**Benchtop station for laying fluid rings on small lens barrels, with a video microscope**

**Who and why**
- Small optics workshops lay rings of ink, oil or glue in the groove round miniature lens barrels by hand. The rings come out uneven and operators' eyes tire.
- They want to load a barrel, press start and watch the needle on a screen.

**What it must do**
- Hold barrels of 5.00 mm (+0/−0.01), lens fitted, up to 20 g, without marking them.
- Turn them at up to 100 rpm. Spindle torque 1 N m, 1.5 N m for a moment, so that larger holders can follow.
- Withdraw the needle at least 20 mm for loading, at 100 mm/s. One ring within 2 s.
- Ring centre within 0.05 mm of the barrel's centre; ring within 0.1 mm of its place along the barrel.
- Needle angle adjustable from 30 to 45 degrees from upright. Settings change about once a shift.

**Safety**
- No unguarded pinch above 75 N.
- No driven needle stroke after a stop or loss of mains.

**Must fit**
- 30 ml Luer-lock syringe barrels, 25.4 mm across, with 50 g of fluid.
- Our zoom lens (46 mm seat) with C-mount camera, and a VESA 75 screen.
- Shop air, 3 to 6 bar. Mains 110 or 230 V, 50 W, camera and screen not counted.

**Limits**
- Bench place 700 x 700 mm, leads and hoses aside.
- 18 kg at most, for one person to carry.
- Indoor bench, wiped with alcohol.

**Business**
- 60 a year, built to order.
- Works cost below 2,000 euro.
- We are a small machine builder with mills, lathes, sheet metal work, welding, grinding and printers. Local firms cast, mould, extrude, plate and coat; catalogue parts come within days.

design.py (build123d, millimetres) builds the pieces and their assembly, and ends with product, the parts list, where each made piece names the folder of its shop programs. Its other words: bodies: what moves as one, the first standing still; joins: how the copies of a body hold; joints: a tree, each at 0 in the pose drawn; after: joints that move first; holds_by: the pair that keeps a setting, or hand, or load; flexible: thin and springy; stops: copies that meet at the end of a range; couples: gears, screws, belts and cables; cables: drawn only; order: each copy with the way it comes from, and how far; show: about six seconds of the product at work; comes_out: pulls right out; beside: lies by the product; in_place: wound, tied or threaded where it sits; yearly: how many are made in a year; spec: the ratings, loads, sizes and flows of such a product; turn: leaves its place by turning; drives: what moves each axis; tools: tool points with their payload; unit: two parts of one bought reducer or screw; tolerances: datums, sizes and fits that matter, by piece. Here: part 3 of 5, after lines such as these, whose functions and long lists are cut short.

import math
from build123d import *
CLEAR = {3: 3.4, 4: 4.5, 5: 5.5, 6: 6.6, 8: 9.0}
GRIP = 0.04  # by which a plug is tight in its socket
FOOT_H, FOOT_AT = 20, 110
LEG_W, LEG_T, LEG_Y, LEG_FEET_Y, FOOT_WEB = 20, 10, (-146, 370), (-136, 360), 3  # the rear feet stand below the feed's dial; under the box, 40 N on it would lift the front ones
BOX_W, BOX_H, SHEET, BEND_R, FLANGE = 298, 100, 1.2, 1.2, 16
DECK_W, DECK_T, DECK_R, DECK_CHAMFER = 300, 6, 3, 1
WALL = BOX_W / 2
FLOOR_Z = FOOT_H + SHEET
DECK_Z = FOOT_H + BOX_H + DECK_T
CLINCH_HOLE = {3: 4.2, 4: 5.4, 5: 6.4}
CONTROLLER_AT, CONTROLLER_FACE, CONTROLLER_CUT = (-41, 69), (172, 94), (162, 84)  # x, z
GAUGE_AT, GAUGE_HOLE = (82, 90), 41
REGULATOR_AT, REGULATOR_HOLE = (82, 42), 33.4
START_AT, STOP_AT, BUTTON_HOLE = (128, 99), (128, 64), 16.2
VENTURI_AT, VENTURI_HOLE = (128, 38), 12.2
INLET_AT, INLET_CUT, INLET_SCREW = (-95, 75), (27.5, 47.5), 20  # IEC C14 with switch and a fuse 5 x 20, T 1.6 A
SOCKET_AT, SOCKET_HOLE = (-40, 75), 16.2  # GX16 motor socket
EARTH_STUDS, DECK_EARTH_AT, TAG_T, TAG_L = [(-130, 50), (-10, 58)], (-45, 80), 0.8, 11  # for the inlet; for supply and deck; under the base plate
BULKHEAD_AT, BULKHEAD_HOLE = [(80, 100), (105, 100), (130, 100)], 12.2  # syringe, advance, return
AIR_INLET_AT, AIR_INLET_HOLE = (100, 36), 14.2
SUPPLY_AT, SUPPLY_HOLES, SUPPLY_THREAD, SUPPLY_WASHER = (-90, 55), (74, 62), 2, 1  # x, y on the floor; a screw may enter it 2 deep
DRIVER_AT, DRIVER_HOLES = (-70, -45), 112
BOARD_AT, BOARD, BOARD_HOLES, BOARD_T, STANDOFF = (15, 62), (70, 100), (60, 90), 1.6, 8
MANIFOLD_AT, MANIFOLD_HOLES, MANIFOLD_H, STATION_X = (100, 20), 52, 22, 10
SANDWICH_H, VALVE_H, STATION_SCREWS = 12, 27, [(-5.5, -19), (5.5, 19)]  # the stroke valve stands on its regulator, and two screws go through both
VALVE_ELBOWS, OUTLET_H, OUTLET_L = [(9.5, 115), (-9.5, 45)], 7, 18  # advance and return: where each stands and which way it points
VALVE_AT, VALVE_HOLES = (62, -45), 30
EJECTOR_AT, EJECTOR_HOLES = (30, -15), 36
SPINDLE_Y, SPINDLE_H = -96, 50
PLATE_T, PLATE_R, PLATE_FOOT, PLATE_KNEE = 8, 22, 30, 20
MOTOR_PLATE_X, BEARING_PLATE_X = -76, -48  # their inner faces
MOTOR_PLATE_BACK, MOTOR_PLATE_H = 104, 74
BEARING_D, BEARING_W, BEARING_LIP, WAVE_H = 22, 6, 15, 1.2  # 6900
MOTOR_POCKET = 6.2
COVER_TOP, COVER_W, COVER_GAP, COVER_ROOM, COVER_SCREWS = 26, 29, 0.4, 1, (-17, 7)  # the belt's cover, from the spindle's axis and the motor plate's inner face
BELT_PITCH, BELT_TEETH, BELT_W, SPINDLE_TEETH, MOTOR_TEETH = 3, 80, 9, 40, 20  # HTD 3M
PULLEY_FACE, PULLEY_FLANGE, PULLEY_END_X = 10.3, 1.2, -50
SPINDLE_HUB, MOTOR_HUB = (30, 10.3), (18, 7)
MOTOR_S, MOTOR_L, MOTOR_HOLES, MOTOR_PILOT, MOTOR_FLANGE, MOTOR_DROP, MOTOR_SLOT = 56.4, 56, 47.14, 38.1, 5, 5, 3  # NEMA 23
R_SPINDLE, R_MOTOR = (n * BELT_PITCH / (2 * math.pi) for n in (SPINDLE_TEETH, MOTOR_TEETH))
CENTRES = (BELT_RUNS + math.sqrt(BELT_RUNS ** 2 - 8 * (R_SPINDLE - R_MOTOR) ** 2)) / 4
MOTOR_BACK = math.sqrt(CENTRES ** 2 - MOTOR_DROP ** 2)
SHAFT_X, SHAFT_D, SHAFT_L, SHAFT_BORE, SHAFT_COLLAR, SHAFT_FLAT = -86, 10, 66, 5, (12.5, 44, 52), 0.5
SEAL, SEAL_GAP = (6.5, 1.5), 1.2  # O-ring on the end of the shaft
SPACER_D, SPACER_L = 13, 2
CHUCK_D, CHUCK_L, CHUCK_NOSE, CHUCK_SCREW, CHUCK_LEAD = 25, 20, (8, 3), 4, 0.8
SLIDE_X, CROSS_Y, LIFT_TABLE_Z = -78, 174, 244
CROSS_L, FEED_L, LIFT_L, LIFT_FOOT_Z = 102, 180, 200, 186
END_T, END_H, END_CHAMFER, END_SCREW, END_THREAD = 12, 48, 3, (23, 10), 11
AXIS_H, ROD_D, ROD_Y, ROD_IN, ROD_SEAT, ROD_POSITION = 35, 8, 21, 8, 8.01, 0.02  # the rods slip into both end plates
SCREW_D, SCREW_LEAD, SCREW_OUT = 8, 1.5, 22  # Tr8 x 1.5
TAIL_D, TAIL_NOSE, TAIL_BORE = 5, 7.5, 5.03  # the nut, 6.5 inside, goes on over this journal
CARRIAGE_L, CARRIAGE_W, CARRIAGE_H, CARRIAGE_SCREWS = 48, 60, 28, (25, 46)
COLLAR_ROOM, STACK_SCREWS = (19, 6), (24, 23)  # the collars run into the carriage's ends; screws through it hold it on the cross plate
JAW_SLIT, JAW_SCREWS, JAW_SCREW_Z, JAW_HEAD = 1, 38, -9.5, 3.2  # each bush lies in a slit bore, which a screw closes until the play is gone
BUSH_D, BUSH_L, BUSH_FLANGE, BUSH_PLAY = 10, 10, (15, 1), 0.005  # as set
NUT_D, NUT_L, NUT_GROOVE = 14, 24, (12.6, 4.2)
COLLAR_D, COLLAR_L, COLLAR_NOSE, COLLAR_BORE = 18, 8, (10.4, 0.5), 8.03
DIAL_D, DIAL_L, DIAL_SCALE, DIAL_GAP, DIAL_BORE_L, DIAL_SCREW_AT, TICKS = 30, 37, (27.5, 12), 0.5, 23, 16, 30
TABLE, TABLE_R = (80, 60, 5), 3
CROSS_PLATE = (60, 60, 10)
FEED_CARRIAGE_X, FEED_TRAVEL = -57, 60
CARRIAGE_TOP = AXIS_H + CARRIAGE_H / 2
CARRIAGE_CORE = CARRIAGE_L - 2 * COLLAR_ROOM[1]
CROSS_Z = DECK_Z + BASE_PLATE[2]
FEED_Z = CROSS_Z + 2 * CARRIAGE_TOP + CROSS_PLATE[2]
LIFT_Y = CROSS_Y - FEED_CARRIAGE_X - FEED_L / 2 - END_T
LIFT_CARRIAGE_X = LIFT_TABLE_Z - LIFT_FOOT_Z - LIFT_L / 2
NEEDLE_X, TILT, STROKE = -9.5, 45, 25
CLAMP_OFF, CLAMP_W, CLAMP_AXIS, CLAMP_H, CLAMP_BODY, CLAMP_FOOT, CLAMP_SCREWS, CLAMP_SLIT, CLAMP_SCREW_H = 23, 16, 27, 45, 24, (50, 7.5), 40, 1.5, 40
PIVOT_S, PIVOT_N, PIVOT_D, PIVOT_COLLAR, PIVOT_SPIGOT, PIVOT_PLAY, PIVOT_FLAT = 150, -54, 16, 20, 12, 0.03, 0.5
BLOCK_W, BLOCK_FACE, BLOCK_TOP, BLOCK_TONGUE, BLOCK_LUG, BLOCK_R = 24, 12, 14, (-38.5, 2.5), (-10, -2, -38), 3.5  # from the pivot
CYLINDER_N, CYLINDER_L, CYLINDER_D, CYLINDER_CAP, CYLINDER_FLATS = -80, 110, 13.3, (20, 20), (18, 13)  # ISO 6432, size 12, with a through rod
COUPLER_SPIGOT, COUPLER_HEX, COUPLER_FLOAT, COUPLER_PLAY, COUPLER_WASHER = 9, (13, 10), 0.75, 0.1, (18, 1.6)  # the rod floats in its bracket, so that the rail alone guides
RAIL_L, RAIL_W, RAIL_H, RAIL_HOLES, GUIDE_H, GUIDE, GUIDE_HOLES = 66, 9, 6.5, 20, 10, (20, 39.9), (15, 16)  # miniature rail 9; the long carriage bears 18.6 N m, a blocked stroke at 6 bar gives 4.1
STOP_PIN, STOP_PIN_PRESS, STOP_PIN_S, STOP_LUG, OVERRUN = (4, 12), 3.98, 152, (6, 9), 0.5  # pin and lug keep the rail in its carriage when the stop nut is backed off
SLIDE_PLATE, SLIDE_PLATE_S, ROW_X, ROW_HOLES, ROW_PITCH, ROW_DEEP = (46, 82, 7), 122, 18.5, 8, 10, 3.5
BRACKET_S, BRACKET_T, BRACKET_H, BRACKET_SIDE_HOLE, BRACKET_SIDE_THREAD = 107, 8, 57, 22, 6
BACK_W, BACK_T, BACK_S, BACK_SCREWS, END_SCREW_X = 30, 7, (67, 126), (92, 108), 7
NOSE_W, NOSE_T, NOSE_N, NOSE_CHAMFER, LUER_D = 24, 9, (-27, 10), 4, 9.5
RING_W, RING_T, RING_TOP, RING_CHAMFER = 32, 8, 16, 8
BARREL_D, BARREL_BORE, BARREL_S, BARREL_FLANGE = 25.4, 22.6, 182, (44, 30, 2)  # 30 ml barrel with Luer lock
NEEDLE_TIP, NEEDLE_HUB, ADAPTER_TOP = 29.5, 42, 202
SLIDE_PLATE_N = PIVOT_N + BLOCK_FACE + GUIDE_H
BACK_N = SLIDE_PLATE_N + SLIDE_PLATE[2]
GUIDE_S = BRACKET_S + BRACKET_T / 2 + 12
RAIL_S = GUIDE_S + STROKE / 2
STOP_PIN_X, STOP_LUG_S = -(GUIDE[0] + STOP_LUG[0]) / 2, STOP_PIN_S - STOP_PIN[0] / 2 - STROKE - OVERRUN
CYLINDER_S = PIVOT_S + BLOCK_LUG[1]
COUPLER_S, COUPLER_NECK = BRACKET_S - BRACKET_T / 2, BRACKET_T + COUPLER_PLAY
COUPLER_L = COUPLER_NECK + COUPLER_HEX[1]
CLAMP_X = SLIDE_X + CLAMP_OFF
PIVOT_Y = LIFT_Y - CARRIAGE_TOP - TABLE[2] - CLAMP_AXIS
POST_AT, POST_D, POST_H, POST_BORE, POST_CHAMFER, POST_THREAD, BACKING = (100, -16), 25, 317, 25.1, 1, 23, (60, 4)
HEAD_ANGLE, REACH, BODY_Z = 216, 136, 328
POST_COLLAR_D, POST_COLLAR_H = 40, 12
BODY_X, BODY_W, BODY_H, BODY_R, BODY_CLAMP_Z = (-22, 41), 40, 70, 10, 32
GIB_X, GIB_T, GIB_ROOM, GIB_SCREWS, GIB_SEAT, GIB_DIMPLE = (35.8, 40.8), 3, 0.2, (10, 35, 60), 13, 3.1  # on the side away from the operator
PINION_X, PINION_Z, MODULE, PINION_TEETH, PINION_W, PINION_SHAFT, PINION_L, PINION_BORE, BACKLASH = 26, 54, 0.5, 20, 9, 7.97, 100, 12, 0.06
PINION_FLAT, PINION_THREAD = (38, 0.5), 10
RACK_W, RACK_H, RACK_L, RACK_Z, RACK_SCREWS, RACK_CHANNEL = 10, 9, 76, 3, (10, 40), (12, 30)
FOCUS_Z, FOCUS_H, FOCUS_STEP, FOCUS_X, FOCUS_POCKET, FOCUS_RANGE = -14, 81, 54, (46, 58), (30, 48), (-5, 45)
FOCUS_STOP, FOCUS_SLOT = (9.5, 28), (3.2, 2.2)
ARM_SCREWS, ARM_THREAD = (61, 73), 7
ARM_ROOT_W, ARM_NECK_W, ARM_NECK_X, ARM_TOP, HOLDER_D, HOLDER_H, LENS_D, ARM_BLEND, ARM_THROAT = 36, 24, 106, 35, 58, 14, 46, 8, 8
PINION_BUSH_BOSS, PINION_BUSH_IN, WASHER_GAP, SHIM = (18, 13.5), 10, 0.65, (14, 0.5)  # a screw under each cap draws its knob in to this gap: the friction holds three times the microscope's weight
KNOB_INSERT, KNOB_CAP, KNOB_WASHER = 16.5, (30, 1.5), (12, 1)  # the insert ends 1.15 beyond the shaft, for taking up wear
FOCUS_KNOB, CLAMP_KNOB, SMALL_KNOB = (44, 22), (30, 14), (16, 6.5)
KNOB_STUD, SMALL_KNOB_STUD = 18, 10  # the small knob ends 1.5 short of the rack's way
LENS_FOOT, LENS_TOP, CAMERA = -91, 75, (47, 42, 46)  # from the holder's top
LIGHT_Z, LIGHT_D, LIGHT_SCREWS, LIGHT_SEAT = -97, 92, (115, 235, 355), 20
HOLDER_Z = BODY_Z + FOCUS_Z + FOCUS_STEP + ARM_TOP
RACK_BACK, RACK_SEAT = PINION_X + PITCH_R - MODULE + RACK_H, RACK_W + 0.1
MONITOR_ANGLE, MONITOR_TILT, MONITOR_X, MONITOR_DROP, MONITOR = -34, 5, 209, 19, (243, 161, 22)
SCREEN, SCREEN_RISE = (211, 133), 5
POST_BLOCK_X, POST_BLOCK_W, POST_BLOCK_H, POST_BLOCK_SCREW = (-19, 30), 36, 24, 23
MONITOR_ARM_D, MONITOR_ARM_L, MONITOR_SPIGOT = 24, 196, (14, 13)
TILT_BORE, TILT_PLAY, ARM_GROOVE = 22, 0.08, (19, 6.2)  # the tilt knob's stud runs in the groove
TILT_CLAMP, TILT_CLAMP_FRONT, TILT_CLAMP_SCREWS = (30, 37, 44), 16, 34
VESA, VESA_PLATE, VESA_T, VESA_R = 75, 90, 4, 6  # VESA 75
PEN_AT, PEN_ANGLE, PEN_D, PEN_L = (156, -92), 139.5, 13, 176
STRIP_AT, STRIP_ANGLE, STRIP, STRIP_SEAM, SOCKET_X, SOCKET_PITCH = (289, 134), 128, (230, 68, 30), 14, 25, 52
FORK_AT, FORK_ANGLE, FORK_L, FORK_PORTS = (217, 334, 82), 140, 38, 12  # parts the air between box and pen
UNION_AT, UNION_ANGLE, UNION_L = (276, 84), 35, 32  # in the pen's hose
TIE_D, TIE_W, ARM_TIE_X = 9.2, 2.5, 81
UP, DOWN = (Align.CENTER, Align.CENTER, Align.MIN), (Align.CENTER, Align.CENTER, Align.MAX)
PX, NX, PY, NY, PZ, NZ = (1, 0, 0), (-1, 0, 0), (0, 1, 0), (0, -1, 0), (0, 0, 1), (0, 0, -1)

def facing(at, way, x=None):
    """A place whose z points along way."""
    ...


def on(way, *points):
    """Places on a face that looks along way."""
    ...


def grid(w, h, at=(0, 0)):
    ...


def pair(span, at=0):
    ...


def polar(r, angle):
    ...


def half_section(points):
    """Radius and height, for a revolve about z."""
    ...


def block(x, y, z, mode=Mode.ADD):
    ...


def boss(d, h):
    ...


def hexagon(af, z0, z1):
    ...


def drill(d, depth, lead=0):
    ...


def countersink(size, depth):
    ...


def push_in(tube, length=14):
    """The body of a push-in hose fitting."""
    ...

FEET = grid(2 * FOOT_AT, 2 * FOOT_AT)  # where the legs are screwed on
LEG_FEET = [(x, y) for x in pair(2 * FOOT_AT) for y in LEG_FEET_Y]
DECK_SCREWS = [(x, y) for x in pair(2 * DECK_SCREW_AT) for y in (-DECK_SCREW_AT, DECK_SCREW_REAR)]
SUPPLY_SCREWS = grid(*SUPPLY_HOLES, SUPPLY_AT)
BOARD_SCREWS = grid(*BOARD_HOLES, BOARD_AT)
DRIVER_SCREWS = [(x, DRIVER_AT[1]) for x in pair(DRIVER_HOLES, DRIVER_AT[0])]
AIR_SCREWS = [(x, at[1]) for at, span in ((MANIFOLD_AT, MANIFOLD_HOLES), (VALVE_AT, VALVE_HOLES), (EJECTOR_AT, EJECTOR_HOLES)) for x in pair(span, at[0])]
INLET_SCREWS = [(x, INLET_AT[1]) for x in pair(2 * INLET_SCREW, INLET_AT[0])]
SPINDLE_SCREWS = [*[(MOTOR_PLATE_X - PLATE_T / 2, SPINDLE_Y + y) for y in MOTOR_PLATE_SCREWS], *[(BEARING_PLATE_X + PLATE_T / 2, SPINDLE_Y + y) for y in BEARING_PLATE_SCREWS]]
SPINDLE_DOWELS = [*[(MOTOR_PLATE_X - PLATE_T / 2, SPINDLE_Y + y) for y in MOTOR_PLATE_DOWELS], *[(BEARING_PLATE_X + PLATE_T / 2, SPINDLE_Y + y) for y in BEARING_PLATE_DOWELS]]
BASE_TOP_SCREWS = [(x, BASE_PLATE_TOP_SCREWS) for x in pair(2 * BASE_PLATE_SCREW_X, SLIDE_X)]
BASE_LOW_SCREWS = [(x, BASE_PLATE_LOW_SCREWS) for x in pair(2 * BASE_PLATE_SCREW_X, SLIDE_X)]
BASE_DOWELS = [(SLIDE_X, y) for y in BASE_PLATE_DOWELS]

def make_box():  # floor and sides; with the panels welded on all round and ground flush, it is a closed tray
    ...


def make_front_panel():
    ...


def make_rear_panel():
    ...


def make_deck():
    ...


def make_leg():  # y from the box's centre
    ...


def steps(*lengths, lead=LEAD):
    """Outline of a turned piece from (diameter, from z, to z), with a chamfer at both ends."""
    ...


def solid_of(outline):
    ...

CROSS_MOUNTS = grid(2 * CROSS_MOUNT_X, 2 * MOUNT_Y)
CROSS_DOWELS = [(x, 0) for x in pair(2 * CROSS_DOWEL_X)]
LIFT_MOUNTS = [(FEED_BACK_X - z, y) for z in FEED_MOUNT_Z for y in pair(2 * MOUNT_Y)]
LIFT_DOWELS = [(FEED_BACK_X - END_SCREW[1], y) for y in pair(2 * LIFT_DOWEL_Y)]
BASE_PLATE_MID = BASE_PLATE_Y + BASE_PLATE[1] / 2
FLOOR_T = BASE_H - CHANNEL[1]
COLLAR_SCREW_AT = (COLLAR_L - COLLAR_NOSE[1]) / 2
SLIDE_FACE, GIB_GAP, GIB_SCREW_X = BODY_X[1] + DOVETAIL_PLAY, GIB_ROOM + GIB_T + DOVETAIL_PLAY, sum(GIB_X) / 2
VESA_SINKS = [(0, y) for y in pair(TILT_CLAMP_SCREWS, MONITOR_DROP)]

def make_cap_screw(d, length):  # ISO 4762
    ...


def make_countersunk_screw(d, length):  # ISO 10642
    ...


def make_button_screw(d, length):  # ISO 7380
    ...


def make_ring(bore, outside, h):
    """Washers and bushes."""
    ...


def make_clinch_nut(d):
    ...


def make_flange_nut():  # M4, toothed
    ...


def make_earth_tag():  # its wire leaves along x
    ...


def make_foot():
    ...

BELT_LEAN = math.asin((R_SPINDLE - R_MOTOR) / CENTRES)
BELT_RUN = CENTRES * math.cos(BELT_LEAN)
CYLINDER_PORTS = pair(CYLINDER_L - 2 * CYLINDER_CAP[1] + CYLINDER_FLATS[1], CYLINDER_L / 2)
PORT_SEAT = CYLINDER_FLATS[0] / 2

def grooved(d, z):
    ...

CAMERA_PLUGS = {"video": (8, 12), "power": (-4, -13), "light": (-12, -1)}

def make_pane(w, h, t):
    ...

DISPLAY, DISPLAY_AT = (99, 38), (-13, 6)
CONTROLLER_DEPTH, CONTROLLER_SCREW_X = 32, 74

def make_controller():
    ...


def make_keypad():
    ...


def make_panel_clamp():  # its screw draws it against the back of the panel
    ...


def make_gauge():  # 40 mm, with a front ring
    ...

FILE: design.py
def make_gauge_dial():
    with BuildPart() as dial:
        with BuildSketch():
            Circle(18.4)
            Circle(1.2, mode=Mode.SUBTRACT)
            with PolarLocations(15, 21, -45, 270, endpoint=True):
                Rectangle(3, 0.5, mode=Mode.SUBTRACT)
        extrude(amount=0.5)
        with Locations(*[(x, -11, 0.5) for x in pair(7)]):
            boss(3, 0.25)  # the heads of its two screws
            Box(3, 0.5, 0.25, align=UP, mode=Mode.SUBTRACT)
    return dial.part


def make_gauge_pointer():
    with BuildPart() as pointer:
        with BuildSketch():
            Circle(2)
            Polygon((-9, -1.3), (14, -0.25), (14, 0.25), (-9, 1.3), align=None)
            Circle(0.6, mode=Mode.SUBTRACT)
        extrude(amount=0.6)
        revolve(half_section([(0.6, 0.6), (2, 0.6), (1.5, 1.3), (0.6, 1.3)]), Axis.Z)  # its hub
    return pointer.part


REGULATOR_PORTS = {"in": (10, -8), "out": (-10, -8), "gauge": (0, 11)}


def make_regulator():  # neck M33 x 1.5
    with BuildPart() as regulator:
        block(pair(38), pair(37), (-37, -SHEET))
        revolve(solid_of([(16.5, -SHEET), (16.5, 9), (13, 10), (13, 16), (15, 17), (14, 44), (12, 46.5)]), Axis.Z)
        with Locations((0, 0, 20)):
            with PolarLocations(17.6, 8):
                Cylinder(4, 27, align=UP, mode=Mode.SUBTRACT)  # the knob's flutes
        for name, p in REGULATOR_PORTS.items():
            with on(NZ, (*p, -37)):
                push_in(4 if name == "gauge" else 6)
    return regulator.part


def make_regulator_nut():
    with BuildPart() as nut:
        with BuildSketch():
            RegularPolygon(21.5, 8)
            Circle(16.5, mode=Mode.SUBTRACT)
        extrude(amount=7)
    return nut.part


def make_button():  # 16 mm
    with BuildPart() as button:
        revolve(solid_of([(7, -26), (7, -15), (8, -15), (8, 0), (9, 0), (9, 1), (7.5, 2), (6.2, 2), (6.2, 1), (6, 1), (6, 4), (5.5, 4.5)]), Axis.Z)
        with Locations((-4, 0, -26), (4, 0, -26)):
            Box(0.6, 2.8, 7, align=DOWN)
    return button.part


def make_venturi():  # neck M12 x 1
    with BuildPart() as venturi:
        block(pair(24), pair(16), (-30, -SHEET))
        revolve(solid_of([(6, -SHEET), (6, 6), (4, 7), (2, 7), (2, 19)]), Axis.Z)
        with on(NZ, (-6, 0, -30), (6, 0, -30)):
            push_in(4)
    return venturi.part


def make_venturi_knob():
    with BuildPart() as knob:
        revolve(solid_of(steps((10, 0, 10), lead=0.8)), Axis.Z)
        with PolarLocations(5.1, 20):
            Cylinder(0.45, 10, align=UP, mode=Mode.SUBTRACT)
        with on(NZ, (0, 0, 0)):
            drill(4, 6)
    return knob.part


# ---------------------------------------------------------------- bought units: rear panel and floor
INLET_TABS = {"live": (7, -15.5), "neutral": (-7, -15.5), "earth": (0, -11.5), "live in": (4, 10.5), "neutral in": (-4, 10.5), "live out": (4, 17.5), "neutral out": (-4, 17.5)}


def make_inlet():  # IEC C14; the fuse lies between the live pin and its tab, and two leads link the tabs to the switch
    with BuildPart() as inlet:
        with BuildSketch():
            RectangleRounded(31, 51.5, 2)
            SlotCenterToCenter(2 * INLET_SCREW, 10)
        extrude(amount=3)
        with BuildSketch():
            RectangleRounded(INLET_CUT[0] - 0.4, INLET_CUT[1] - 0.4, 2.3)
        extrude(amount=-24)
        block(pair(24), pair(16, -13.5), (-13, 3), Mode.SUBTRACT)
        block(pair(18), pair(12.6, 14), (3, 5.5))  # the rocker
        with Locations(*[(x, y, -24) for x, y in INLET_TABS.values()]):
            Box(0.8, 4.8, 8, align=DOWN)
        with BuildSketch(Plane.XY.offset(3)):  # the fuse's drawer
            Rectangle(24, 8)
            Rectangle(23, 7, mode=Mode.SUBTRACT)
        extrude(amount=-1.5, mode=Mode.SUBTRACT)
        with on(PZ, *[(x, 0, 3) for x in pair(2 * INLET_SCREW)]):
            countersink(3, 3)
    return inlet.part


def make_mains_connector():  # IEC C13
    with BuildPart() as plug:
        block(pair(24), pair(16 + GRIP), (-12, 30))
        fillet(plug.edges().filter_by(Axis.Z), 2)
        with Locations((0, 0, 30)):
            Cone(6, 4.5, 16, align=UP)
    return plug.part


def make_motor_socket():  # GX16, four pins
    with BuildPart() as body:
        revolve(solid_of([(5, -16), (5, -11), (8, -11), (8, 0), (9.5, 0), (9.5, 2), (8, 2), (8, 7)]), Axis.Z)
        with on(PZ, (0, 0, 7)):
            drill(12, 6)
    return body.part


def make_motor_plug():
    with BuildPart() as plug:
        revolve(solid_of([(6 + GRIP / 2, -5.5), (6 + GRIP / 2, 0), (9, 0), (9, 8), (7.5, 8), (7.5, 22), (5, 30)]), Axis.Z)
    return plug.part


def make_bulkhead(tube):  # push-in on both sides
    with BuildPart() as union:
        hexagon(tube + 10, 0, 5)
        push_in(tube, 10)
        Cylinder(tube / 2 + 4, 19, align=DOWN)
        with on(NZ, (0, 0, -12)):
            push_in(tube, 10)
        Cylinder(tube / 2 - 0.5, 50, mode=Mode.SUBTRACT)
    return union.part


def make_supply():  # 99 x 82 x 30
    with BuildPart() as supply:
        Box(99, 82, 30, align=UP)
        block((32.5, 50), pair(82), (14, 30), Mode.SUBTRACT)
        block((35, 47), pair(49), (14, 22))  # L, N, earth, minus, plus
        with Locations((-8.5, 0, 30)):
            with GridLocations(9, 9, 8, 8):
                drill(5, 1)
        with on(NZ, *[(x, y, 0) for x, y in grid(*SUPPLY_HOLES)]):
            drill(3, SUPPLY_THREAD + 1)
    return supply.part


def make_driver():  # 118 x 75.5 x 34
    with BuildPart() as driver:
        Box(118, 75.5, 3, align=UP)
        Box(102, 75.5, 34, align=UP)
        for x, w in ((-28, 32), (22, 36)):
            block(pair(w, x), (37.75, 48), (12, 26))  # plugs: step and direction; supply and motor
        with on(PZ, *[(x, 0, 3) for x in pair(DRIVER_HOLES)]):
            drill(CLEAR[4], 3)
    return driver.part


def make_manifold():  # a 3/2 valve at -x, the stroke valve's station at +x
    top = MANIFOLD_H + VALVE_H
    with BuildPart() as manifold:
        Box(64, 46, MANIFOLD_H, align=UP)
        block(pair(18, -STATION_X), (-35, 42), (MANIFOLD_H, top))
        block(pair(17, -STATION_X), (42, 68), (MANIFOLD_H + 1, top))  # its coil
        with on(PZ, (-STATION_X, 0, top)):
            push_in(4)
        with on(PZ, *[(STATION_X + x, y, MANIFOLD_H) for x, y in STATION_SCREWS]):
            drill(3, 8)
        with on(PY, (0, 23, AIR_INLET_AT[1] - FLOOR_Z)):
            push_in(6)
        for x, tube in ((-8, 6), (22, 4)):
            with on(NY, (x, -23, 12.8)):
                push_in(tube)
        with on(PY, (-22, 23, 11), (22, 23, 11)):
            boss(11, 16)  # silencers
        with on(NZ, *[(x, 0, 0) for x in pair(MANIFOLD_HOLES)]):
            drill(4, 8)
    return manifold.part


def make_stroke_regulator():  # a plate under the valve, in its supply port; the exhausts pass through it
    with BuildPart() as regulator:
        Box(18, 46, SANDWICH_H, align=UP)
        with on(PY, (0, 23, SANDWICH_H / 2)):
            boss(11, 26)  # its spring, under a sealed cap
            boss(8, 34)
        with on(PZ, *[(x, y, SANDWICH_H) for x, y in STATION_SCREWS]):
            drill(CLEAR[3], SANDWICH_H)
    return regulator.part


def make_stroke_valve():  # 5/3: with both coils off, springs centre it and both sides of the piston are open to the silencers
    with BuildPart() as valve:
        Box(18, 70, VALVE_H, align=UP)
        block(pair(17), pair(122), (1, VALVE_H))  # its coils
        for y, angle in VALVE_ELBOWS:
            with on(PZ, (0, y, VALVE_H)):
                boss(11, 2 * OUTLET_H)
            with on((*polar(1, angle), 0), (0, y, VALVE_H + OUTLET_H)):
                push_in(4, OUTLET_L)
        with on(PZ, *[(x, y, VALVE_H) for x, y in STATION_SCREWS]):
            drill(CLEAR[3], VALVE_H)
    return valve.part


def make_dispense_valve():
    with BuildPart() as valve:
        Box(44, 20, 24, align=UP)
        block((-52, -22), pair(19), (1, 25))  # its coil
        with on(PZ, (10, 0, 24), (-8, 0, 24)):
            push_in(4)
        with on(NY, (10, -10, 12.8)):
            push_in(6)
        with on(NZ, *[(x, 0, 0) for x in pair(VALVE_HOLES)]):
            drill(4, 8)
    return valve.part


def make_ejector():  # for the chuck alone
    with BuildPart() as ejector:
        Box(50, 16, 20, align=UP)
        for x, tube in ((18, 4), (-14, 6)):
            with on(PZ, (x, 0, 20)):
                push_in(tube)
        with on(NX, (-25, 0, 10)):
            boss(13, 15)  # silencer
        with on(NZ, *[(x, 0, 0) for x in pair(EJECTOR_HOLES)]):
            drill(4, 8)
    return ejector.part


# ---------------------------------------------------------------- bought units: pen, power strip
def make_turned(*outline):
    with BuildPart() as piece:
        revolve(solid_of(outline), Axis.Z)
    return piece.part


def make_pen_body():
    with BuildPart() as body:
        revolve(half_section([(3, 27), (5.5, 27), (PEN_D / 2, 34), (PEN_D / 2, 121), (5, 121), (5, 141), (5.5, 141), (4, 148), (2, 148), (2, 142), (3, 142)]), Axis.Z)
    return body.part


def make_pen_fitting():
    with BuildPart() as fitting:
        revolve(half_section([(3, 2.5), (5.2, 2.5), (5.2, 14), (3, 14)]), Axis.Z)
        hexagon(10.5, 14, 19)
        with Locations((0, 0, 19)):
            boss(6, 15)
    return fitting.part


def make_pen_collar():
    with BuildPart() as collar:
        hexagon(12, 19, 27)
        with on(PZ, (0, 0, 27)):
            drill(6, 8)
    return collar.part


def make_pen_tip():  # a bent tube with a suction pad
    with BuildPart() as tip:
        revolve(solid_of([(2, 143), (2, 151), (3.2, 151), (3.2, 152), (2.2, 152.5), (3, 155), (3, 159), (0.7, 161), (0.7, PEN_L - 8)]), Axis.Z)
        with Locations((0, 0, PEN_L - 8)):
            Sphere(0.9)
        with Locations(Pos(0, 0, PEN_L - 8) * Rot(0, 30, 0)):
            boss(1.4, 7)
            with Locations((0, 0, 6)):
                Cone(1.1, 1.6, 3, align=UP)
    return tip.part


def make_pen_nose():  # the valve's sleeve, with its button
    with BuildPart() as nose:
        revolve(solid_of([(PEN_D / 2 - 0.1, 121), (5.8, 141)]), Axis.Z)
        with on((1, 1, 0), (0, 0, 131)):
            boss(8, 7.5)
        with on(PZ, (0, 0, 141)):
            drill(10, 20)
    return nose.part


BLADES = [(0, -6.35), (0, 6.35), (11, 0)]  # live, neutral, earth


def make_power_strip():
    with BuildPart() as strip:
        block((0, STRIP[0]), pair(STRIP[1]), (0, STRIP[2]))
        fillet(strip.edges().filter_by(Axis.Z), 10)
        fillet(strip.edges().group_by(Axis.Z)[-1], 3)
        with Locations(*[(SOCKET_X + SOCKET_PITCH * k + x, y, STRIP[2]) for k in range(4) for x, y in BLADES]):
            Box(6.3, 1.5, 17, align=DOWN, mode=Mode.SUBTRACT)
        with BuildSketch(Plane.XY.offset(STRIP[2])):  # seams round the sockets
            with Locations(*[(SOCKET_X + SOCKET_PITCH * k + 3, 0) for k in range(4)]):
                RectangleRounded(42, 48, 3)
                RectangleRounded(40, 46, 2, mode=Mode.SUBTRACT)
        extrude(amount=-0.6, mode=Mode.SUBTRACT)
        with BuildSketch(Plane.XY.offset(STRIP_SEAM)):  # the seam between cover and base
            with Locations((STRIP[0] / 2, 0)):
                Rectangle(*STRIP[:2])
                RectangleRounded(STRIP[0] - 1.2, STRIP[1] - 1.2, 9.4, mode=Mode.SUBTRACT)
        extrude(amount=0.8, mode=Mode.SUBTRACT)
        with BuildSketch():  # a lug to hang it by
            RectangleRounded(20, 26, 5)
            with Locations((-4.5, 0)):
                SlotOverall(14, 4, rotation=90, mode=Mode.SUBTRACT)
        extrude(amount=4)
        with Locations((STRIP[0] - 15, 0, STRIP[2])):
            Box(12, 20, 2, align=UP)  # its switch
    return strip.part


def blades(count):
    with Locations(*BLADES[:count]):
        Box(6.3, 1.5 + GRIP, 16, align=DOWN)


def make_power_adapter():
    with BuildPart() as adapter:
        block(pair(44), (-48, 24), (0, 32))
        fillet(adapter.edges(), 5)
        for y in range(-40, 0, 4):  # ribs to grip
            with BuildSketch(Plane.XZ.offset(-y)):
                with Locations((0, 20)):
                    Rectangle(46, 26)
                with Locations((0, 16)):
                    RectangleRounded(42.8, 30.8, 4.4, mode=Mode.SUBTRACT)
            extrude(amount=1.5, mode=Mode.SUBTRACT)
        blades(2)
    return adapter.part


def make_mains_plug():
    with BuildPart() as plug:
        revolve(solid_of([(19, 0), (19, 14), (16, 18), (9, 22), (7, 27), (9, 31), (9, 33), (5, 35), *grooved(10, 38), *grooved(9.6, 42), *grooved(9.2, 46), (4.5, 50)]), Axis.Z)
        blades(3)
    return plug.part


def make_hose_valve():  # in-line shut-off valve, lying on its side
    with BuildPart() as valve:
        with on(PX, (-24, 0, 8)):
            boss(14, 48)
        Box(22, 16, 16, align=UP)
        with Locations((0, 0, 16)):
            boss(12, 8)
        block(pair(6), pair(20), (24, 32))
    return valve.part


def make_hose_fork():  # push-in Y piece, along z from its single port
    with BuildPart() as fork:
        boss(10, 3)
        with Locations((0, 0, 3)):
            boss(12, 13)
        with BuildSketch(Plane.XY.offset(14)):
            SlotCenterToCenter(FORK_PORTS, 11)
        extrude(amount=10)
        with Locations(*[(x, 0, FORK_L - 16) for x in pair(FORK_PORTS)]):
            push_in(5.5, 16)
    return fork.part


def make_hose_union():  # lying on its side
    with BuildPart() as union:
        with on(PX, (-UNION_L / 2, 0, 6)):
            boss(10, UNION_L)
        Box(18, 18, 12, align=UP)
        with on(PZ, (0, 6, 12)):
            drill(3.2, 12)
    return union.part


# ---------------------------------------------------------------- where each copy stands
def front(p, out=0):
    return facing((p[0], -WALL - out, p[1]), NY)


def rear(p, out=0):
    return facing((p[0], WALL + out, p[1]), PY, NX)


def spindle_at(x):
    return facing((x, SPINDLE_Y, DECK_Z + SPINDLE_H), PX)


def radial(frame, r, z):
    """A set screw on the frame's x."""
    return frame * facing((r, 0, z), PX)


def from_below(points, z):
    return [facing((x, y, z), NZ) for x, y in points]


def from_above(points, z):
    return [Pos(x, y, z) for x, y in points]


BELT_ANGLE = -math.degrees(math.asin(MOTOR_DROP / CENTRES))
FIRST_TOOTH = (math.ceil(BELT_RUN / BELT_PITCH - 0.5) + 0.5) * BELT_PITCH - BELT_RUN
SPINDLE_TURN = Rot(0, 0, BELT_ANGLE + 90 + math.degrees(9.5 * BELT_PITCH / R_SPINDLE - BELT_LEAN))
MOTOR_TURN = Rot(0, 0, BELT_ANGLE + 90 - math.degrees(FIRST_TOOTH / R_MOTOR + BELT_LEAN))
PULLEY_L = PULLEY_FACE + 2 * PULLEY_FLANGE
SHAFT = spindle_at(SHAFT_X) * SPINDLE_TURN
CHUCK = SHAFT * Pos(0, 0, SHAFT_COLLAR[2]) * Rot(0, 0, 180)
MOTOR = spindle_at(MOTOR_PLATE_X - PLATE_T) * Pos(MOTOR_BACK, -MOTOR_DROP)
SPINDLE_PULLEY_X = PULLEY_END_X - PULLEY_L - SPINDLE_HUB[1]
SPINDLE_PULLEY = spindle_at(SPINDLE_PULLEY_X) * SPINDLE_TURN
MOTOR_PULLEY = spindle_at(PULLEY_END_X - PULLEY_L - MOTOR_HUB[1]) * Pos(MOTOR_BACK, -MOTOR_DROP) * MOTOR_TURN
SPINDLE_BEARINGS = [spindle_at(SPINDLE_PULLEY_X - SPACER_L - BEARING_W), spindle_at(BEARING_PLATE_X)]
ELBOW = facing((SHAFT_X, SPINDLE_Y, DECK_Z + SPINDLE_H), NX, NZ)

CROSS, FEED, LIFT = facing((SLIDE_X, CROSS_Y, CROSS_Z), PZ, NX), facing((SLIDE_X, CROSS_Y - FEED_CARRIAGE_X, FEED_Z), NZ, PY), facing((SLIDE_X, LIFT_Y, LIFT_FOOT_Z + LIFT_L / 2), NY, PZ)
SLIDES = [(CROSS, CROSS_L), (FEED, FEED_L), (LIFT, LIFT_L)]
ENDS = [slide * Rot(0, 0, a) * Pos(length / 2, 0, 0) for slide, length in SLIDES for a in (0, 180)]  # the dial's end, then the far one
CARRIAGES = [slide * Pos(x, 0, AXIS_H) * Rot(0, 0, a) for slide, x, a in ((CROSS, 0, 180), (FEED, FEED_CARRIAGE_X, 180), (LIFT, LIFT_CARRIAGE_X, 0))]
FEED_BACK = FEED_L / 2 + FEED_CARRIAGE_X - CARRIAGE_CORE / 2 - COLLAR_L
FEED_STOP = FEED * facing((FEED_CARRIAGE_X + CARRIAGE_L / 2 + BUSH_FLANGE[1] + FEED_TRAVEL - FEED_BACK, ROD_Y, AXIS_H), PX, PZ)
COLLARS, TAIL_COLLARS = ([end * facing((-COLLAR_L, 0, AXIS_H), PX, PZ) for end in ENDS[k::2]] for k in (0, 1))
DIALS = [end * facing((END_T + DIAL_GAP, 0, AXIS_H), PX, NZ) for end in ENDS[::2]]
SCREW_BEARINGS, TAIL_BEARINGS = ([end * facing((0, 0, AXIS_H), PX) for end in ENDS[k::2]] for k in (0, 1))
CROSS_TOP = CROSS * Pos(0, 0, CARRIAGE_TOP)
LIFT_TOP = LIFT * Pos(LIFT_CARRIAGE_X, 0, CARRIAGE_TOP)
CLAMP = LIFT_TOP * Pos(0, -CLAMP_OFF, TABLE[2])

PIVOT = Pos(NEEDLE_X, PIVOT_Y, LIFT_TABLE_Z) * Rot(90 - TILT, 0, 0)
HEAD = PIVOT * Pos(0, -PIVOT_S, -PIVOT_N)
CYLINDER = HEAD * facing((0, CYLINDER_S, CYLINDER_N), PY, NZ)
COUPLER = HEAD * facing((0, COUPLER_S, CYLINDER_N), PY)
SYRINGE = HEAD * facing((0, 0, 0), PY)
THROTTLES = [CYLINDER * facing((PORT_SEAT, 0, z), PX, (0, *polar(1, a))) for z, a in zip(CYLINDER_PORTS, (105, 120))]

FOCUS = Pos(*POST_AT, BODY_Z) * Rot(0, 0, HEAD_ANGLE)
FOCUS_SLIDE = FOCUS * Pos(0, 0, FOCUS_Z)
SPRING_Y = BODY_W / 2 + PINION_BUSH_BOSS[1]
KNOB_Y = SPRING_Y + WASHER_GAP + SHIM[1]
LENS = Pos(*POST_AT, HOLDER_Z) * Pos(*polar(REACH, HEAD_ANGLE))
CAMERA_TOP = LENS * Pos(0, 0, LENS_TOP + CAMERA[2])
LIGHT = LENS * Pos(0, 0, LIGHT_Z)
ARM = Pos(*POST_AT, BODY_Z + BODY_H + POST_BLOCK_H / 2) * Rot(0, 0, MONITOR_ANGLE)
TILTED = ARM * Pos(MONITOR_X, 0, 0) * Rot(MONITOR_TILT, 0, 0)
SCREEN_BACK = TILTED * facing((0, -TILT_CLAMP_FRONT - VESA_T, -MONITOR_DROP), NY)
PEN = Pos(*PEN_AT, DECK_Z + PEN_D / 2) * Rot(0, 0, PEN_ANGLE) * facing((0, 0, 0), PX)
PEN_PIECES = ("Pen body", "Pen collar", "Pen fitting", "Pen ring", "Pen nose", "Pen tip")
POWER_STRIP = Pos(*STRIP_AT) * Rot(0, 0, STRIP_ANGLE)
FORK = Pos(*FORK_AT) * Rot(0, 0, FORK_ANGLE) * facing((0, 0, 0), PX, PZ)
UNION = Pos(*UNION_AT) * Rot(0, 0, UNION_ANGLE)
# Two ties hold the hank in the light's lead, and three the camera's leads
TIES = [facing((-78, -107, 459), (-0.4, 0.1, -1), NX), facing((-89, -102, 428), (-0.25, 0.15, -1), NX),
        facing((36, -52, 604), (1, 0.65, 0.25), NZ), facing((103, -13, 584), (0.3, 0.1, -1), PX), ARM * facing((22, 26, 19), (0.7, 0.1, -1), PY)]

ARM_TIE = ARM * facing((ARM_TIE_X, 0, 0), PX, (0, 1, -1))
BOARD_Z = FOOT_H + STANDOFF
STATION = Pos(*MANIFOLD_AT, FLOOR_Z) * Pos(STATION_X, 0, MANIFOLD_H)
STROKE_VALVE = STATION * Pos(0, 0, SANDWICH_H)
VALVE_OUTLETS = [STROKE_VALVE * Pos(0, y, VALVE_H + OUTLET_H) * Rot(0, 0, angle) for y, angle in VALVE_ELBOWS]
STUDS = [facing((x, WALL, z), NY) for x, z in EARTH_STUDS]
TAGS = [STUDS[0] * Pos(0, 0, SHEET) * Rot(0, 0, 90), STUDS[1] * Pos(0, 0, SHEET) * Rot(0, 0, 180), STUDS[1] * Pos(0, 0, SHEET + TAG_T), facing((*DECK_EARTH_AT, DECK_Z - DECK_T), NZ)]


def along_pinion(y):
    return [FOCUS * facing((PINION_X, way[1] * y, PINION_Z), way) for way in (PY, NY)]


PLACES = {
    "Box": [Pos(0, 0, FOOT_H)],
    "Front panel": [Pos(0, 0, FOOT_H)],
    "Rear panel": [Pos(0, 0, FOOT_H)],
    "Leg": from_above([(x, 0) for x in pair(2 * FOOT_AT)], FOOT_H - LEG_T),
    "Leg screw": from_below(FEET, FOOT_H - LEG_T),
    "Foot": from_above(LEG_FEET, FOOT_H - LEG_T),
    "Foot screw": from_below(LEG_FEET, FOOT_H - LEG_T - FOOT_WEB),
    "Foot nut": from_above(FEET, FLOOR_Z),
    "Clinch nut": from_below(DECK_SCREWS, FOOT_H + BOX_H - SHEET) + from_below(DRIVER_SCREWS, FOOT_H),
    "Standoff": from_above(BOARD_SCREWS, FOOT_H),
    "Earth stud": STUDS,
    "Earth tag": TAGS,
    "Earth nut": [stud * Pos(0, 0, SHEET + count * TAG_T) for stud, count in zip(STUDS, (1, 2))],
    "Earth screw": [TAGS[3] * Pos(0, 0, TAG_T + 0.9)],
    "Earth washer": [TAGS[3] * Pos(0, 0, TAG_T)],
    "Deck": [Pos(0, 0, DECK_Z)],
    "Deck screw": from_above(DECK_SCREWS, DECK_Z),
    "Controller": [front(CONTROLLER_AT)],
    "Keypad foil": [front(CONTROLLER_AT, 3)],
    "Display": [front(CONTROLLER_AT, 3) * Pos(*DISPLAY_AT)],
    "Panel clamp": [front(CONTROLLER_AT) * Rot(0, 0, a) for a in (0, 180)],
    "Panel clamp screw": [front(CONTROLLER_AT) * facing((x, 0, -CONTROLLER_DEPTH - 2.5), NZ) for x in pair(2 * CONTROLLER_SCREW_X)],
    "Gauge": [front(GAUGE_AT)],
    "Gauge dial": [front(GAUGE_AT, -2)],
    "Gauge pointer": [front(GAUGE_AT, -1.2) * Rot(0, 0, 215)],
    "Gauge glass": [front(GAUGE_AT, 1.5)],
    "Gauge nut": [front(GAUGE_AT, -SHEET - 5)],
    "Regulator": [front(REGULATOR_AT)],
    "Regulator nut": [front(REGULATOR_AT)],
    "Start button": [front(START_AT)],
    "Stop button": [front(STOP_AT)],
    "Panel nut": [front(START_AT, -SHEET - 3), front(STOP_AT, -SHEET - 3), rear(SOCKET_AT, -SHEET - 3)],
    "Venturi": [front(VENTURI_AT)],
    "Venturi knob": [front(VENTURI_AT, 13)],
    "Venturi nut": [front(VENTURI_AT)],
    "Mains inlet": [rear(INLET_AT)],
    "Inlet screw": [rear(p, 3) for p in INLET_SCREWS],
    "Inlet nut": [facing((x, WALL - SHEET, z), NY) for x, z in INLET_SCREWS],
    "Mains connector": [rear(INLET_AT) * Pos(0, -13.5)],
    "Motor socket": [rear(SOCKET_AT)],
    "Motor plug": [rear(SOCKET_AT, 7)],
    "Bulkhead": [rear(p) for p in BULKHEAD_AT],
    "Bulkhead nut": [rear(p, -SHEET - 4) for p in BULKHEAD_AT],
    "Air inlet": [rear(AIR_INLET_AT)],
    "Air inlet nut": [rear(AIR_INLET_AT, -SHEET - 4)],
    "Power supply": [Pos(*SUPPLY_AT, FLOOR_Z)],
    "Supply screw": from_below(SUPPLY_SCREWS, FOOT_H - SUPPLY_WASHER),
    "Supply washer": from_below(SUPPLY_SCREWS, FOOT_H),
    "Stepper driver": [Pos(*DRIVER_AT, FLOOR_Z)],
    "Driver screw": from_above(DRIVER_SCREWS, FLOOR_Z + 3),
    "Interface board": [Pos(*BOARD_AT, BOARD_Z)],
    "Board screw": from_above(BOARD_SCREWS, BOARD_Z + BOARD_T),
    "Valve manifold": [Pos(*MANIFOLD_AT, FLOOR_Z)],
    "Stroke regulator": [STATION],
    "Stroke valve": [STROKE_VALVE],
    "Stroke valve screw": [STROKE_VALVE * Pos(x, y, VALVE_H) for x, y in STATION_SCREWS],
    "Dispense valve": [Pos(*VALVE_AT, FLOOR_Z)],
    "Ejector": [Pos(*EJECTOR_AT, FLOOR_Z)],
    "Valve screw": from_below(AIR_SCREWS, FOOT_H),

    "Motor plate": [spindle_at(MOTOR_PLATE_X)],
    "Bearing plate": [facing((BEARING_PLATE_X, SPINDLE_Y, DECK_Z + SPINDLE_H), NX, NY)],
    "Plate screw": from_below(SPINDLE_SCREWS, DECK_Z - DECK_T),
    "Dowel": [*from_above(SPINDLE_DOWELS + BASE_DOWELS, DECK_Z - DECK_T), *[slide * facing((*p, FLOOR_T), NZ) for slide, dowels in ((CROSS, CROSS_DOWELS), (LIFT, LIFT_DOWELS)) for p in dowels]],
    "Spindle shaft": [SHAFT],
    "Spindle bearing inner": SPINDLE_BEARINGS,
    "Spindle bearing outer": SPINDLE_BEARINGS,
    "Preload washer": [spindle_at(MOTOR_PLATE_X - MOTOR_POCKET)],
    "Spacer": [spindle_at(SPINDLE_PULLEY_X - SPACER_L), spindle_at(PULLEY_END_X)],
    "Spindle pulley": [SPINDLE_PULLEY],
    "Spindle pulley screw": [radial(SPINDLE_PULLEY, SHAFT_D / 2 - SHAFT_FLAT + 10, SPINDLE_HUB[1] / 2)],
    "Chuck": [CHUCK],
    "Chuck seal": [SHAFT * Pos(0, 0, SHAFT_L + SEAL_GAP / 2)],
    "Chuck screw": [radial(CHUCK, SHAFT_D / 2 - SHAFT_FLAT + 8, CHUCK_SCREW)],
    "Rotary stud": [ELBOW],
    "Rotary elbow": [ELBOW],
    "Motor": [MOTOR],
    "Motor shaft": [MOTOR * MOTOR_TURN],
    "Motor screw": [MOTOR * facing((x, y, -MOTOR_FLANGE), NZ) for x, y in grid(MOTOR_HOLES, MOTOR_HOLES)],
    "Motor nut": [MOTOR * Pos(x, y, PLATE_T) for x, y in grid(MOTOR_HOLES, MOTOR_HOLES)],
    "Motor pulley": [MOTOR_PULLEY],
    "Motor pulley screw": [radial(MOTOR_PULLEY, 3.5 + 5, MOTOR_HUB[1] / 2)],
    "Belt": [spindle_at(PULLEY_END_X - PULLEY_L / 2) * Rot(0, 0, BELT_ANGLE)],
    "Belt cover": [spindle_at(MOTOR_PLATE_X)],
    "Belt cover screw": [spindle_at(MOTOR_PLATE_X) * facing((MOTOR_PLATE_BACK + SHEET, y, -PLATE_T / 2), PX) for y in COVER_SCREWS],

    "Base plate": [Pos(SLIDE_X, BASE_PLATE_MID, DECK_Z)],
    "Base plate screw": from_above(BASE_TOP_SCREWS, CROSS_Z - 6),
    "Base plate low screw": from_below(BASE_LOW_SCREWS, DECK_Z - DECK_T),
    "Cross base": [CROSS],
    "Feed base": [FEED],
    "Lift base": [LIFT],
    "End plate": ENDS[:3] + ENDS[4:],
    "Feed end plate": [ENDS[3]],
    "End screw": [end * facing((END_T - 5.5, y, END_SCREW[1]), PX) for end in ENDS for y in pair(2 * END_SCREW[0])],
    "Rod screw": [end * Pos(ROD_IN / 2, y, AXIS_H + ROD_D / 2 + 8) for end in ENDS for y in pair(2 * ROD_Y)],
    "Mount screw": [slide * Pos(x, y, FLOOR_T) for slide, holes in ((CROSS, CROSS_MOUNTS), (LIFT, LIFT_MOUNTS)) for x, y in holes],
    "Screw bearing inner": SCREW_BEARINGS,
    "Screw bearing outer": SCREW_BEARINGS,
    "Tail bearing inner": TAIL_BEARINGS,
    "Tail bearing outer": TAIL_BEARINGS,
    **{f"{name} rod": [slide * facing((-ROD_IN - length / 2, y, AXIS_H), PX) for y in pair(2 * ROD_Y)] for name, (slide, length) in zip(("Cross", "Feed", "Lift"), SLIDES)},
    **{f"{name} lead screw": [slide * facing((0, 0, AXIS_H), PX)] for name, (slide, length) in zip(("Cross", "Feed", "Lift"), SLIDES)},
    **{f"{name} lead nut": [carriage * facing((-NUT_L / 2, 0, 0), PX)] for name, carriage in zip(("Cross", "Feed", "Lift"), CARRIAGES)},
    "Carriage": CARRIAGES,
    "Lead nut screw": [c * Pos(0, 0, NUT_GROOVE[0] / 2 + 5) for c in CARRIAGES],
    "Guide bush": [c * facing((way[0] * CARRIAGE_L / 2, y, 0), way) for c in CARRIAGES for way in (PX, NX) for y in pair(2 * ROD_Y)],
    "Jaw screw": [c * facing((x, way[1] * (CARRIAGE_W / 2 - JAW_HEAD), JAW_SCREW_Z), way) for c in CARRIAGES for way in (PY, NY) for x in pair(JAW_SCREWS)],
    "Lock screw": [c * facing((0, ROD_Y + ROD_D / 2 + 8, 0), PY) for c in CARRIAGES],
    "Collar": [*COLLARS, FEED_STOP],
    "Collar screw": [radial(c, SCREW_D / 2 + 5, COLLAR_SCREW_AT) for c in (*COLLARS, FEED_STOP)],
    "Tail collar": TAIL_COLLARS,
    "Tail collar screw": [radial(c, TAIL_D / 2 + 5, COLLAR_SCREW_AT) for c in TAIL_COLLARS],
    "Dial": DIALS,
    "Dial screw": [radial(d, SCREW_D / 2 + 10, DIAL_SCREW_AT) for d in DIALS],
    "Cross plate": [CROSS_TOP],
    "Cross plate screw": [CROSS_TOP * Pos(x, y, CROSS_PLATE[2] / 2) for x, y in grid(*CARRIAGE_SCREWS)],
    "Stack screw": [CARRIAGES[1] * facing((x, y, -CARRIAGE_H / 2), NZ) for x, y in grid(*STACK_SCREWS)],
    "Lift table": [LIFT_TOP],
    "Table screw": [LIFT_TOP * Pos(x, y, TABLE[2]) for x, y in grid(*CARRIAGE_SCREWS)],
    "Pivot clamp": [CLAMP],
    "Clamp foot screw": [CLAMP * Pos(x, 0, CLAMP_FOOT[1]) for x in pair(CLAMP_SCREWS)],
    "Clamp screw": [CLAMP * facing((CLAMP_BODY / 2 - 4.5, 0, CLAMP_SCREW_H), PX)],

    "Pivot": [PIVOT * facing((CLAMP_X - CLAMP_W / 2 - NEEDLE_X, 0, 0), PX)],
    "Pivot block": [PIVOT],
    "Pivot screw": [PIVOT * facing((0, PIVOT_SPIGOT / 2 - PIVOT_FLAT + 8, 0), PY)],
    "Cylinder": [CYLINDER],
    "Cylinder rod": [CYLINDER],
    "Cylinder nut": [HEAD * facing((0, PIVOT_S + BLOCK_LUG[0], CYLINDER_N), NY)],
    "Speed controller": THROTTLES,
    "Guide rail": [HEAD * facing((0, RAIL_S, SLIDE_PLATE_N), NZ)],
    "Guide carriage": [HEAD * facing((0, GUIDE_S, SLIDE_PLATE_N), NZ)],
    "Guide screw": [PIVOT * facing((x, y, BLOCK_TONGUE[1]), NZ) for x, y in grid(*GUIDE_HOLES, (0, GUIDE_S - PIVOT_S))],
    "Slide plate": [HEAD * Pos(0, SLIDE_PLATE_S, SLIDE_PLATE_N)],
    "Stop pin": [HEAD * facing((STOP_PIN_X, STOP_PIN_S, BACK_N), NZ)],
    "Rail screw": [HEAD * Pos(0, RAIL_S + k * RAIL_HOLES, BACK_N) for k in (-1, 0, 1)],
    "Rod bracket": [HEAD * Pos(0, BRACKET_S, SLIDE_PLATE_N)],
    "Bracket screw": [HEAD * Pos(x, BRACKET_S, BACK_N - ROW_DEEP) for x in pair(2 * ROW_X)],
    "Rod coupler": [COUPLER],
    "Rod nut": [COUPLER * Pos(0, 0, COUPLER_L)],
    "Coupler washer": [COUPLER * facing((0, 0, 0), NZ)],
    "Coupler screw": [COUPLER * facing((0, 0, -COUPLER_WASHER[1]), NZ)],
    "Holder back": [HEAD * Pos(0, BACK_S[0], BACK_N)],
    "Holder screw": [HEAD * Pos(0, s, BACK_N + BACK_T) for s in BACK_SCREWS],
    "Nose block": [HEAD * Pos(0, BACK_S[0], 0)],
    "Nose screw": [HEAD * facing((x, BACK_S[0] - NOSE_T + ROW_DEEP, BACK_N + BACK_T / 2), NY) for x in pair(2 * END_SCREW_X)],
    "Barrel ring": [HEAD * Pos(0, BACK_S[1], 0)],
    "Ring screw": [HEAD * facing((x, BACK_S[1] + RING_T, BACK_N + BACK_T / 2), PY) for x in pair(2 * END_SCREW_X)],
    "Syringe": [SYRINGE],
    "Syringe piston": [SYRINGE * Pos(0, 0, 125)],
    "Syringe adapter": [SYRINGE * Pos(0, 0, BARREL_S)],
    "Syringe screw": [HEAD * Pos(0, BACK_S[0] - NOSE_T / 2, LUER_D / 2 + 8)],
    "Needle hub": [SYRINGE],
    "Needle": [SYRINGE * Pos(0, 0, NEEDLE_TIP)],

    "Post": [Pos(*POST_AT, DECK_Z)],
    "Backing plate": [Pos(*POST_AT, DECK_Z - DECK_T)],
    "Post screw": from_below([POST_AT], DECK_Z - DECK_T - BACKING[1]),
    "Post collar": [FOCUS * Pos(0, 0, -POST_COLLAR_H)],
    "Clamp knob": [FOCUS * facing((0, POST_D / 2 + KNOB_STUD, -POST_COLLAR_H / 2), PY), FOCUS * facing((-POST_D / 2 - KNOB_STUD, 0, BODY_CLAMP_Z), NX), TILTED * facing((0, ARM_GROOVE[0] / 2 + KNOB_STUD, 0), PY)],
    "Focus body": [FOCUS],
    "Pinion shaft": [FOCUS * facing((PINION_X, 0, PINION_Z), PY)],
    "Pinion bush": along_pinion(BODY_W / 2),
    "Friction washer": along_pinion(SPRING_Y),
    "Thrust washer": along_pinion(SPRING_Y + WASHER_GAP),
    "Focus knob": along_pinion(KNOB_Y),
    "Focus knob screw": [radial(knob, PINION_SHAFT / 2 - PINION_FLAT[1] + 16, 9) for knob in along_pinion(KNOB_Y)],
    "Tension washer": along_pinion(KNOB_Y + KNOB_INSERT),
    "Tension screw": along_pinion(KNOB_Y + KNOB_INSERT + KNOB_WASHER[1]),
    "Focus knob cap": along_pinion(KNOB_Y + FOCUS_KNOB[1] - KNOB_CAP[1]),
    "Gib": [FOCUS],
    "Gib screw": [FOCUS * facing((GIB_SCREW_X, -GIB_SEAT - 6, z), NY) for z in GIB_SCREWS],
    "Focus slide": [FOCUS_SLIDE],
    "Rack": [FOCUS_SLIDE * Pos(RACK_BACK, 0, RACK_Z)],
    "Rack screw": [FOCUS_SLIDE * facing((FOCUS_X[0], 0, z), PX) for z in RACK_SCREWS],
    "Focus stop screw": [FOCUS_SLIDE * facing((FOCUS_X[0], *FOCUS_STOP), PX)],
    "Lens arm": [FOCUS_SLIDE * Pos(0, 0, FOCUS_STEP)],
    "Arm screw": [FOCUS_SLIDE * facing((RACK_BACK, 0, z), NX) for z in ARM_SCREWS],
    "Lens screw": [FOCUS_SLIDE * facing((REACH, 0.05 - LENS_D / 2 - 8, FOCUS_STEP + ARM_TOP - HOLDER_H / 2), NY)],
    "Zoom lens": [LENS],
    "Camera": [LENS * Pos(0, 0, LENS_TOP)],
    "Video plug": [CAMERA_TOP * Pos(*CAMERA_PLUGS["video"])],
    "DC plug": [CAMERA_TOP * Pos(*CAMERA_PLUGS["power"]), CAMERA_TOP * Pos(*CAMERA_PLUGS["light"]), LIGHT * facing((-48, 0, 18), NX)],
    "Ring light": [LIGHT],
    "Light diffuser": [LIGHT * Pos(0, 0, -2.5)],
    "Light screw": [LIGHT * Rot(0, 0, a) * facing((LIGHT_SEAT + 25, 0, 22), PX) for a in LIGHT_SCREWS],
    "Post block": [ARM * Pos(0, 0, -POST_BLOCK_H / 2)],
    "Post block knob": [ARM * facing((-POST_D / 2 - SMALL_KNOB_STUD, 0, 0), NX)],
    "Monitor arm": [ARM * facing((POST_BLOCK_X[1], 0, 0), PX, NY)],
    "Monitor arm screw": [ARM * facing((POST_BLOCK_SCREW, PIVOT_FLAT - MONITOR_SPIGOT[0] / 2 - 10, 0), NY)],
    "Tilt clamp": [TILTED],
    "Monitor plate": [SCREEN_BACK],
    "Monitor plate screw": [SCREEN_BACK * Pos(*p) for p in VESA_SINKS],
    "Monitor": [SCREEN_BACK],
    "Monitor screen": [SCREEN_BACK * Pos(0, SCREEN_RISE, MONITOR[2] - 1.4)],
    "Monitor screw": [SCREEN_BACK * facing((x, y, -VESA_T), NZ) for x, y in grid(VESA, VESA)],

    **{name: [PEN] for name in PEN_PIECES},
    "Power strip": [POWER_STRIP],
    "Power adapter": [POWER_STRIP * Pos(SOCKET_X + k * SOCKET_PITCH, 0, STRIP[2]) for k in (0, 1)],
    "Mains plug": [POWER_STRIP * Pos(SOCKET_X + 3 * SOCKET_PITCH, 0, STRIP[2])],
    "Hose valve": [Pos(412, 378), Pos(486, 308) * Rot(0, 0, -70)],
    "Hose fork": [FORK],
    "Hose union": [UNION],
    "Cable tie": TIES,
    "Arm tie": [ARM_TIE],
}


def placed(name, piece):
    return [place * piece for place in PLACES[name]]


if __name__ == "__main__":
    assembly = Compound(children=[
        *placed("Box", make_box()),  # Box
        *placed("Front panel", make_front_panel()),  # Front panel
        *placed("Rear panel", make_rear_panel()),  # Rear panel
        *placed("Leg", make_leg()),  # Leg
        *placed("Leg screw", make_cap_screw(5, 16)),  # Leg screw
        *placed("Foot", make_foot()),  # Foot
        *placed("Foot screw", make_cap_screw(5, 12)),  # Foot screw
        *placed("Foot nut", make_clinch_nut(5)),  # Foot nut
        *placed("Clinch nut", make_clinch_nut(4)),  # Clinch nut
        *placed("Standoff", make_ring(3, CLINCH_HOLE[3], STANDOFF)),  # Standoff
        *placed("Earth stud", make_turned((2, 0), (2, 9.5), (1.55, 10))),  # Earth stud
        *placed("Earth tag", make_earth_tag()),  # Earth tag
        *placed("Earth nut", make_flange_nut()),  # Earth nut
        *placed("Earth screw", make_button_screw(4, 8)),  # Earth screw
        *placed("Earth washer", make_ring(4.1, 7.6, 0.9)),  # Earth washer
        *placed("Deck", make_deck()),  # Deck
        *placed("Deck screw", make_countersunk_screw(4, 12)),  # Deck screw
        *placed("Controller", make_controller()),  # Controller
        *placed("Keypad foil", make_keypad()),  # Keypad foil
        *placed("Display", make_pane(*DISPLAY, 0.6)),  # Display
        *placed("Panel clamp", make_panel_clamp()),  # Panel clamp
        *placed("Panel clamp screw", make_button_screw(3, 8)),  # Panel clamp screw
        *placed("Gauge", make_gauge()),  # Gauge
        *placed("Gauge dial", make_gauge_dial()),  # Gauge dial
        *placed("Gauge pointer", make_gauge_pointer()),  # Gauge pointer
        *placed("Gauge glass", make_turned((18.5, 0), (18.5, 1.5))),  # Gauge glass
        *placed("Gauge nut", make_ring(40, 45, 5)),  # Gauge nut
        *placed("Regulator", make_regulator()),  # Regulator
        *placed("Regulator nut", make_regulator_nut()),  # Regulator nut
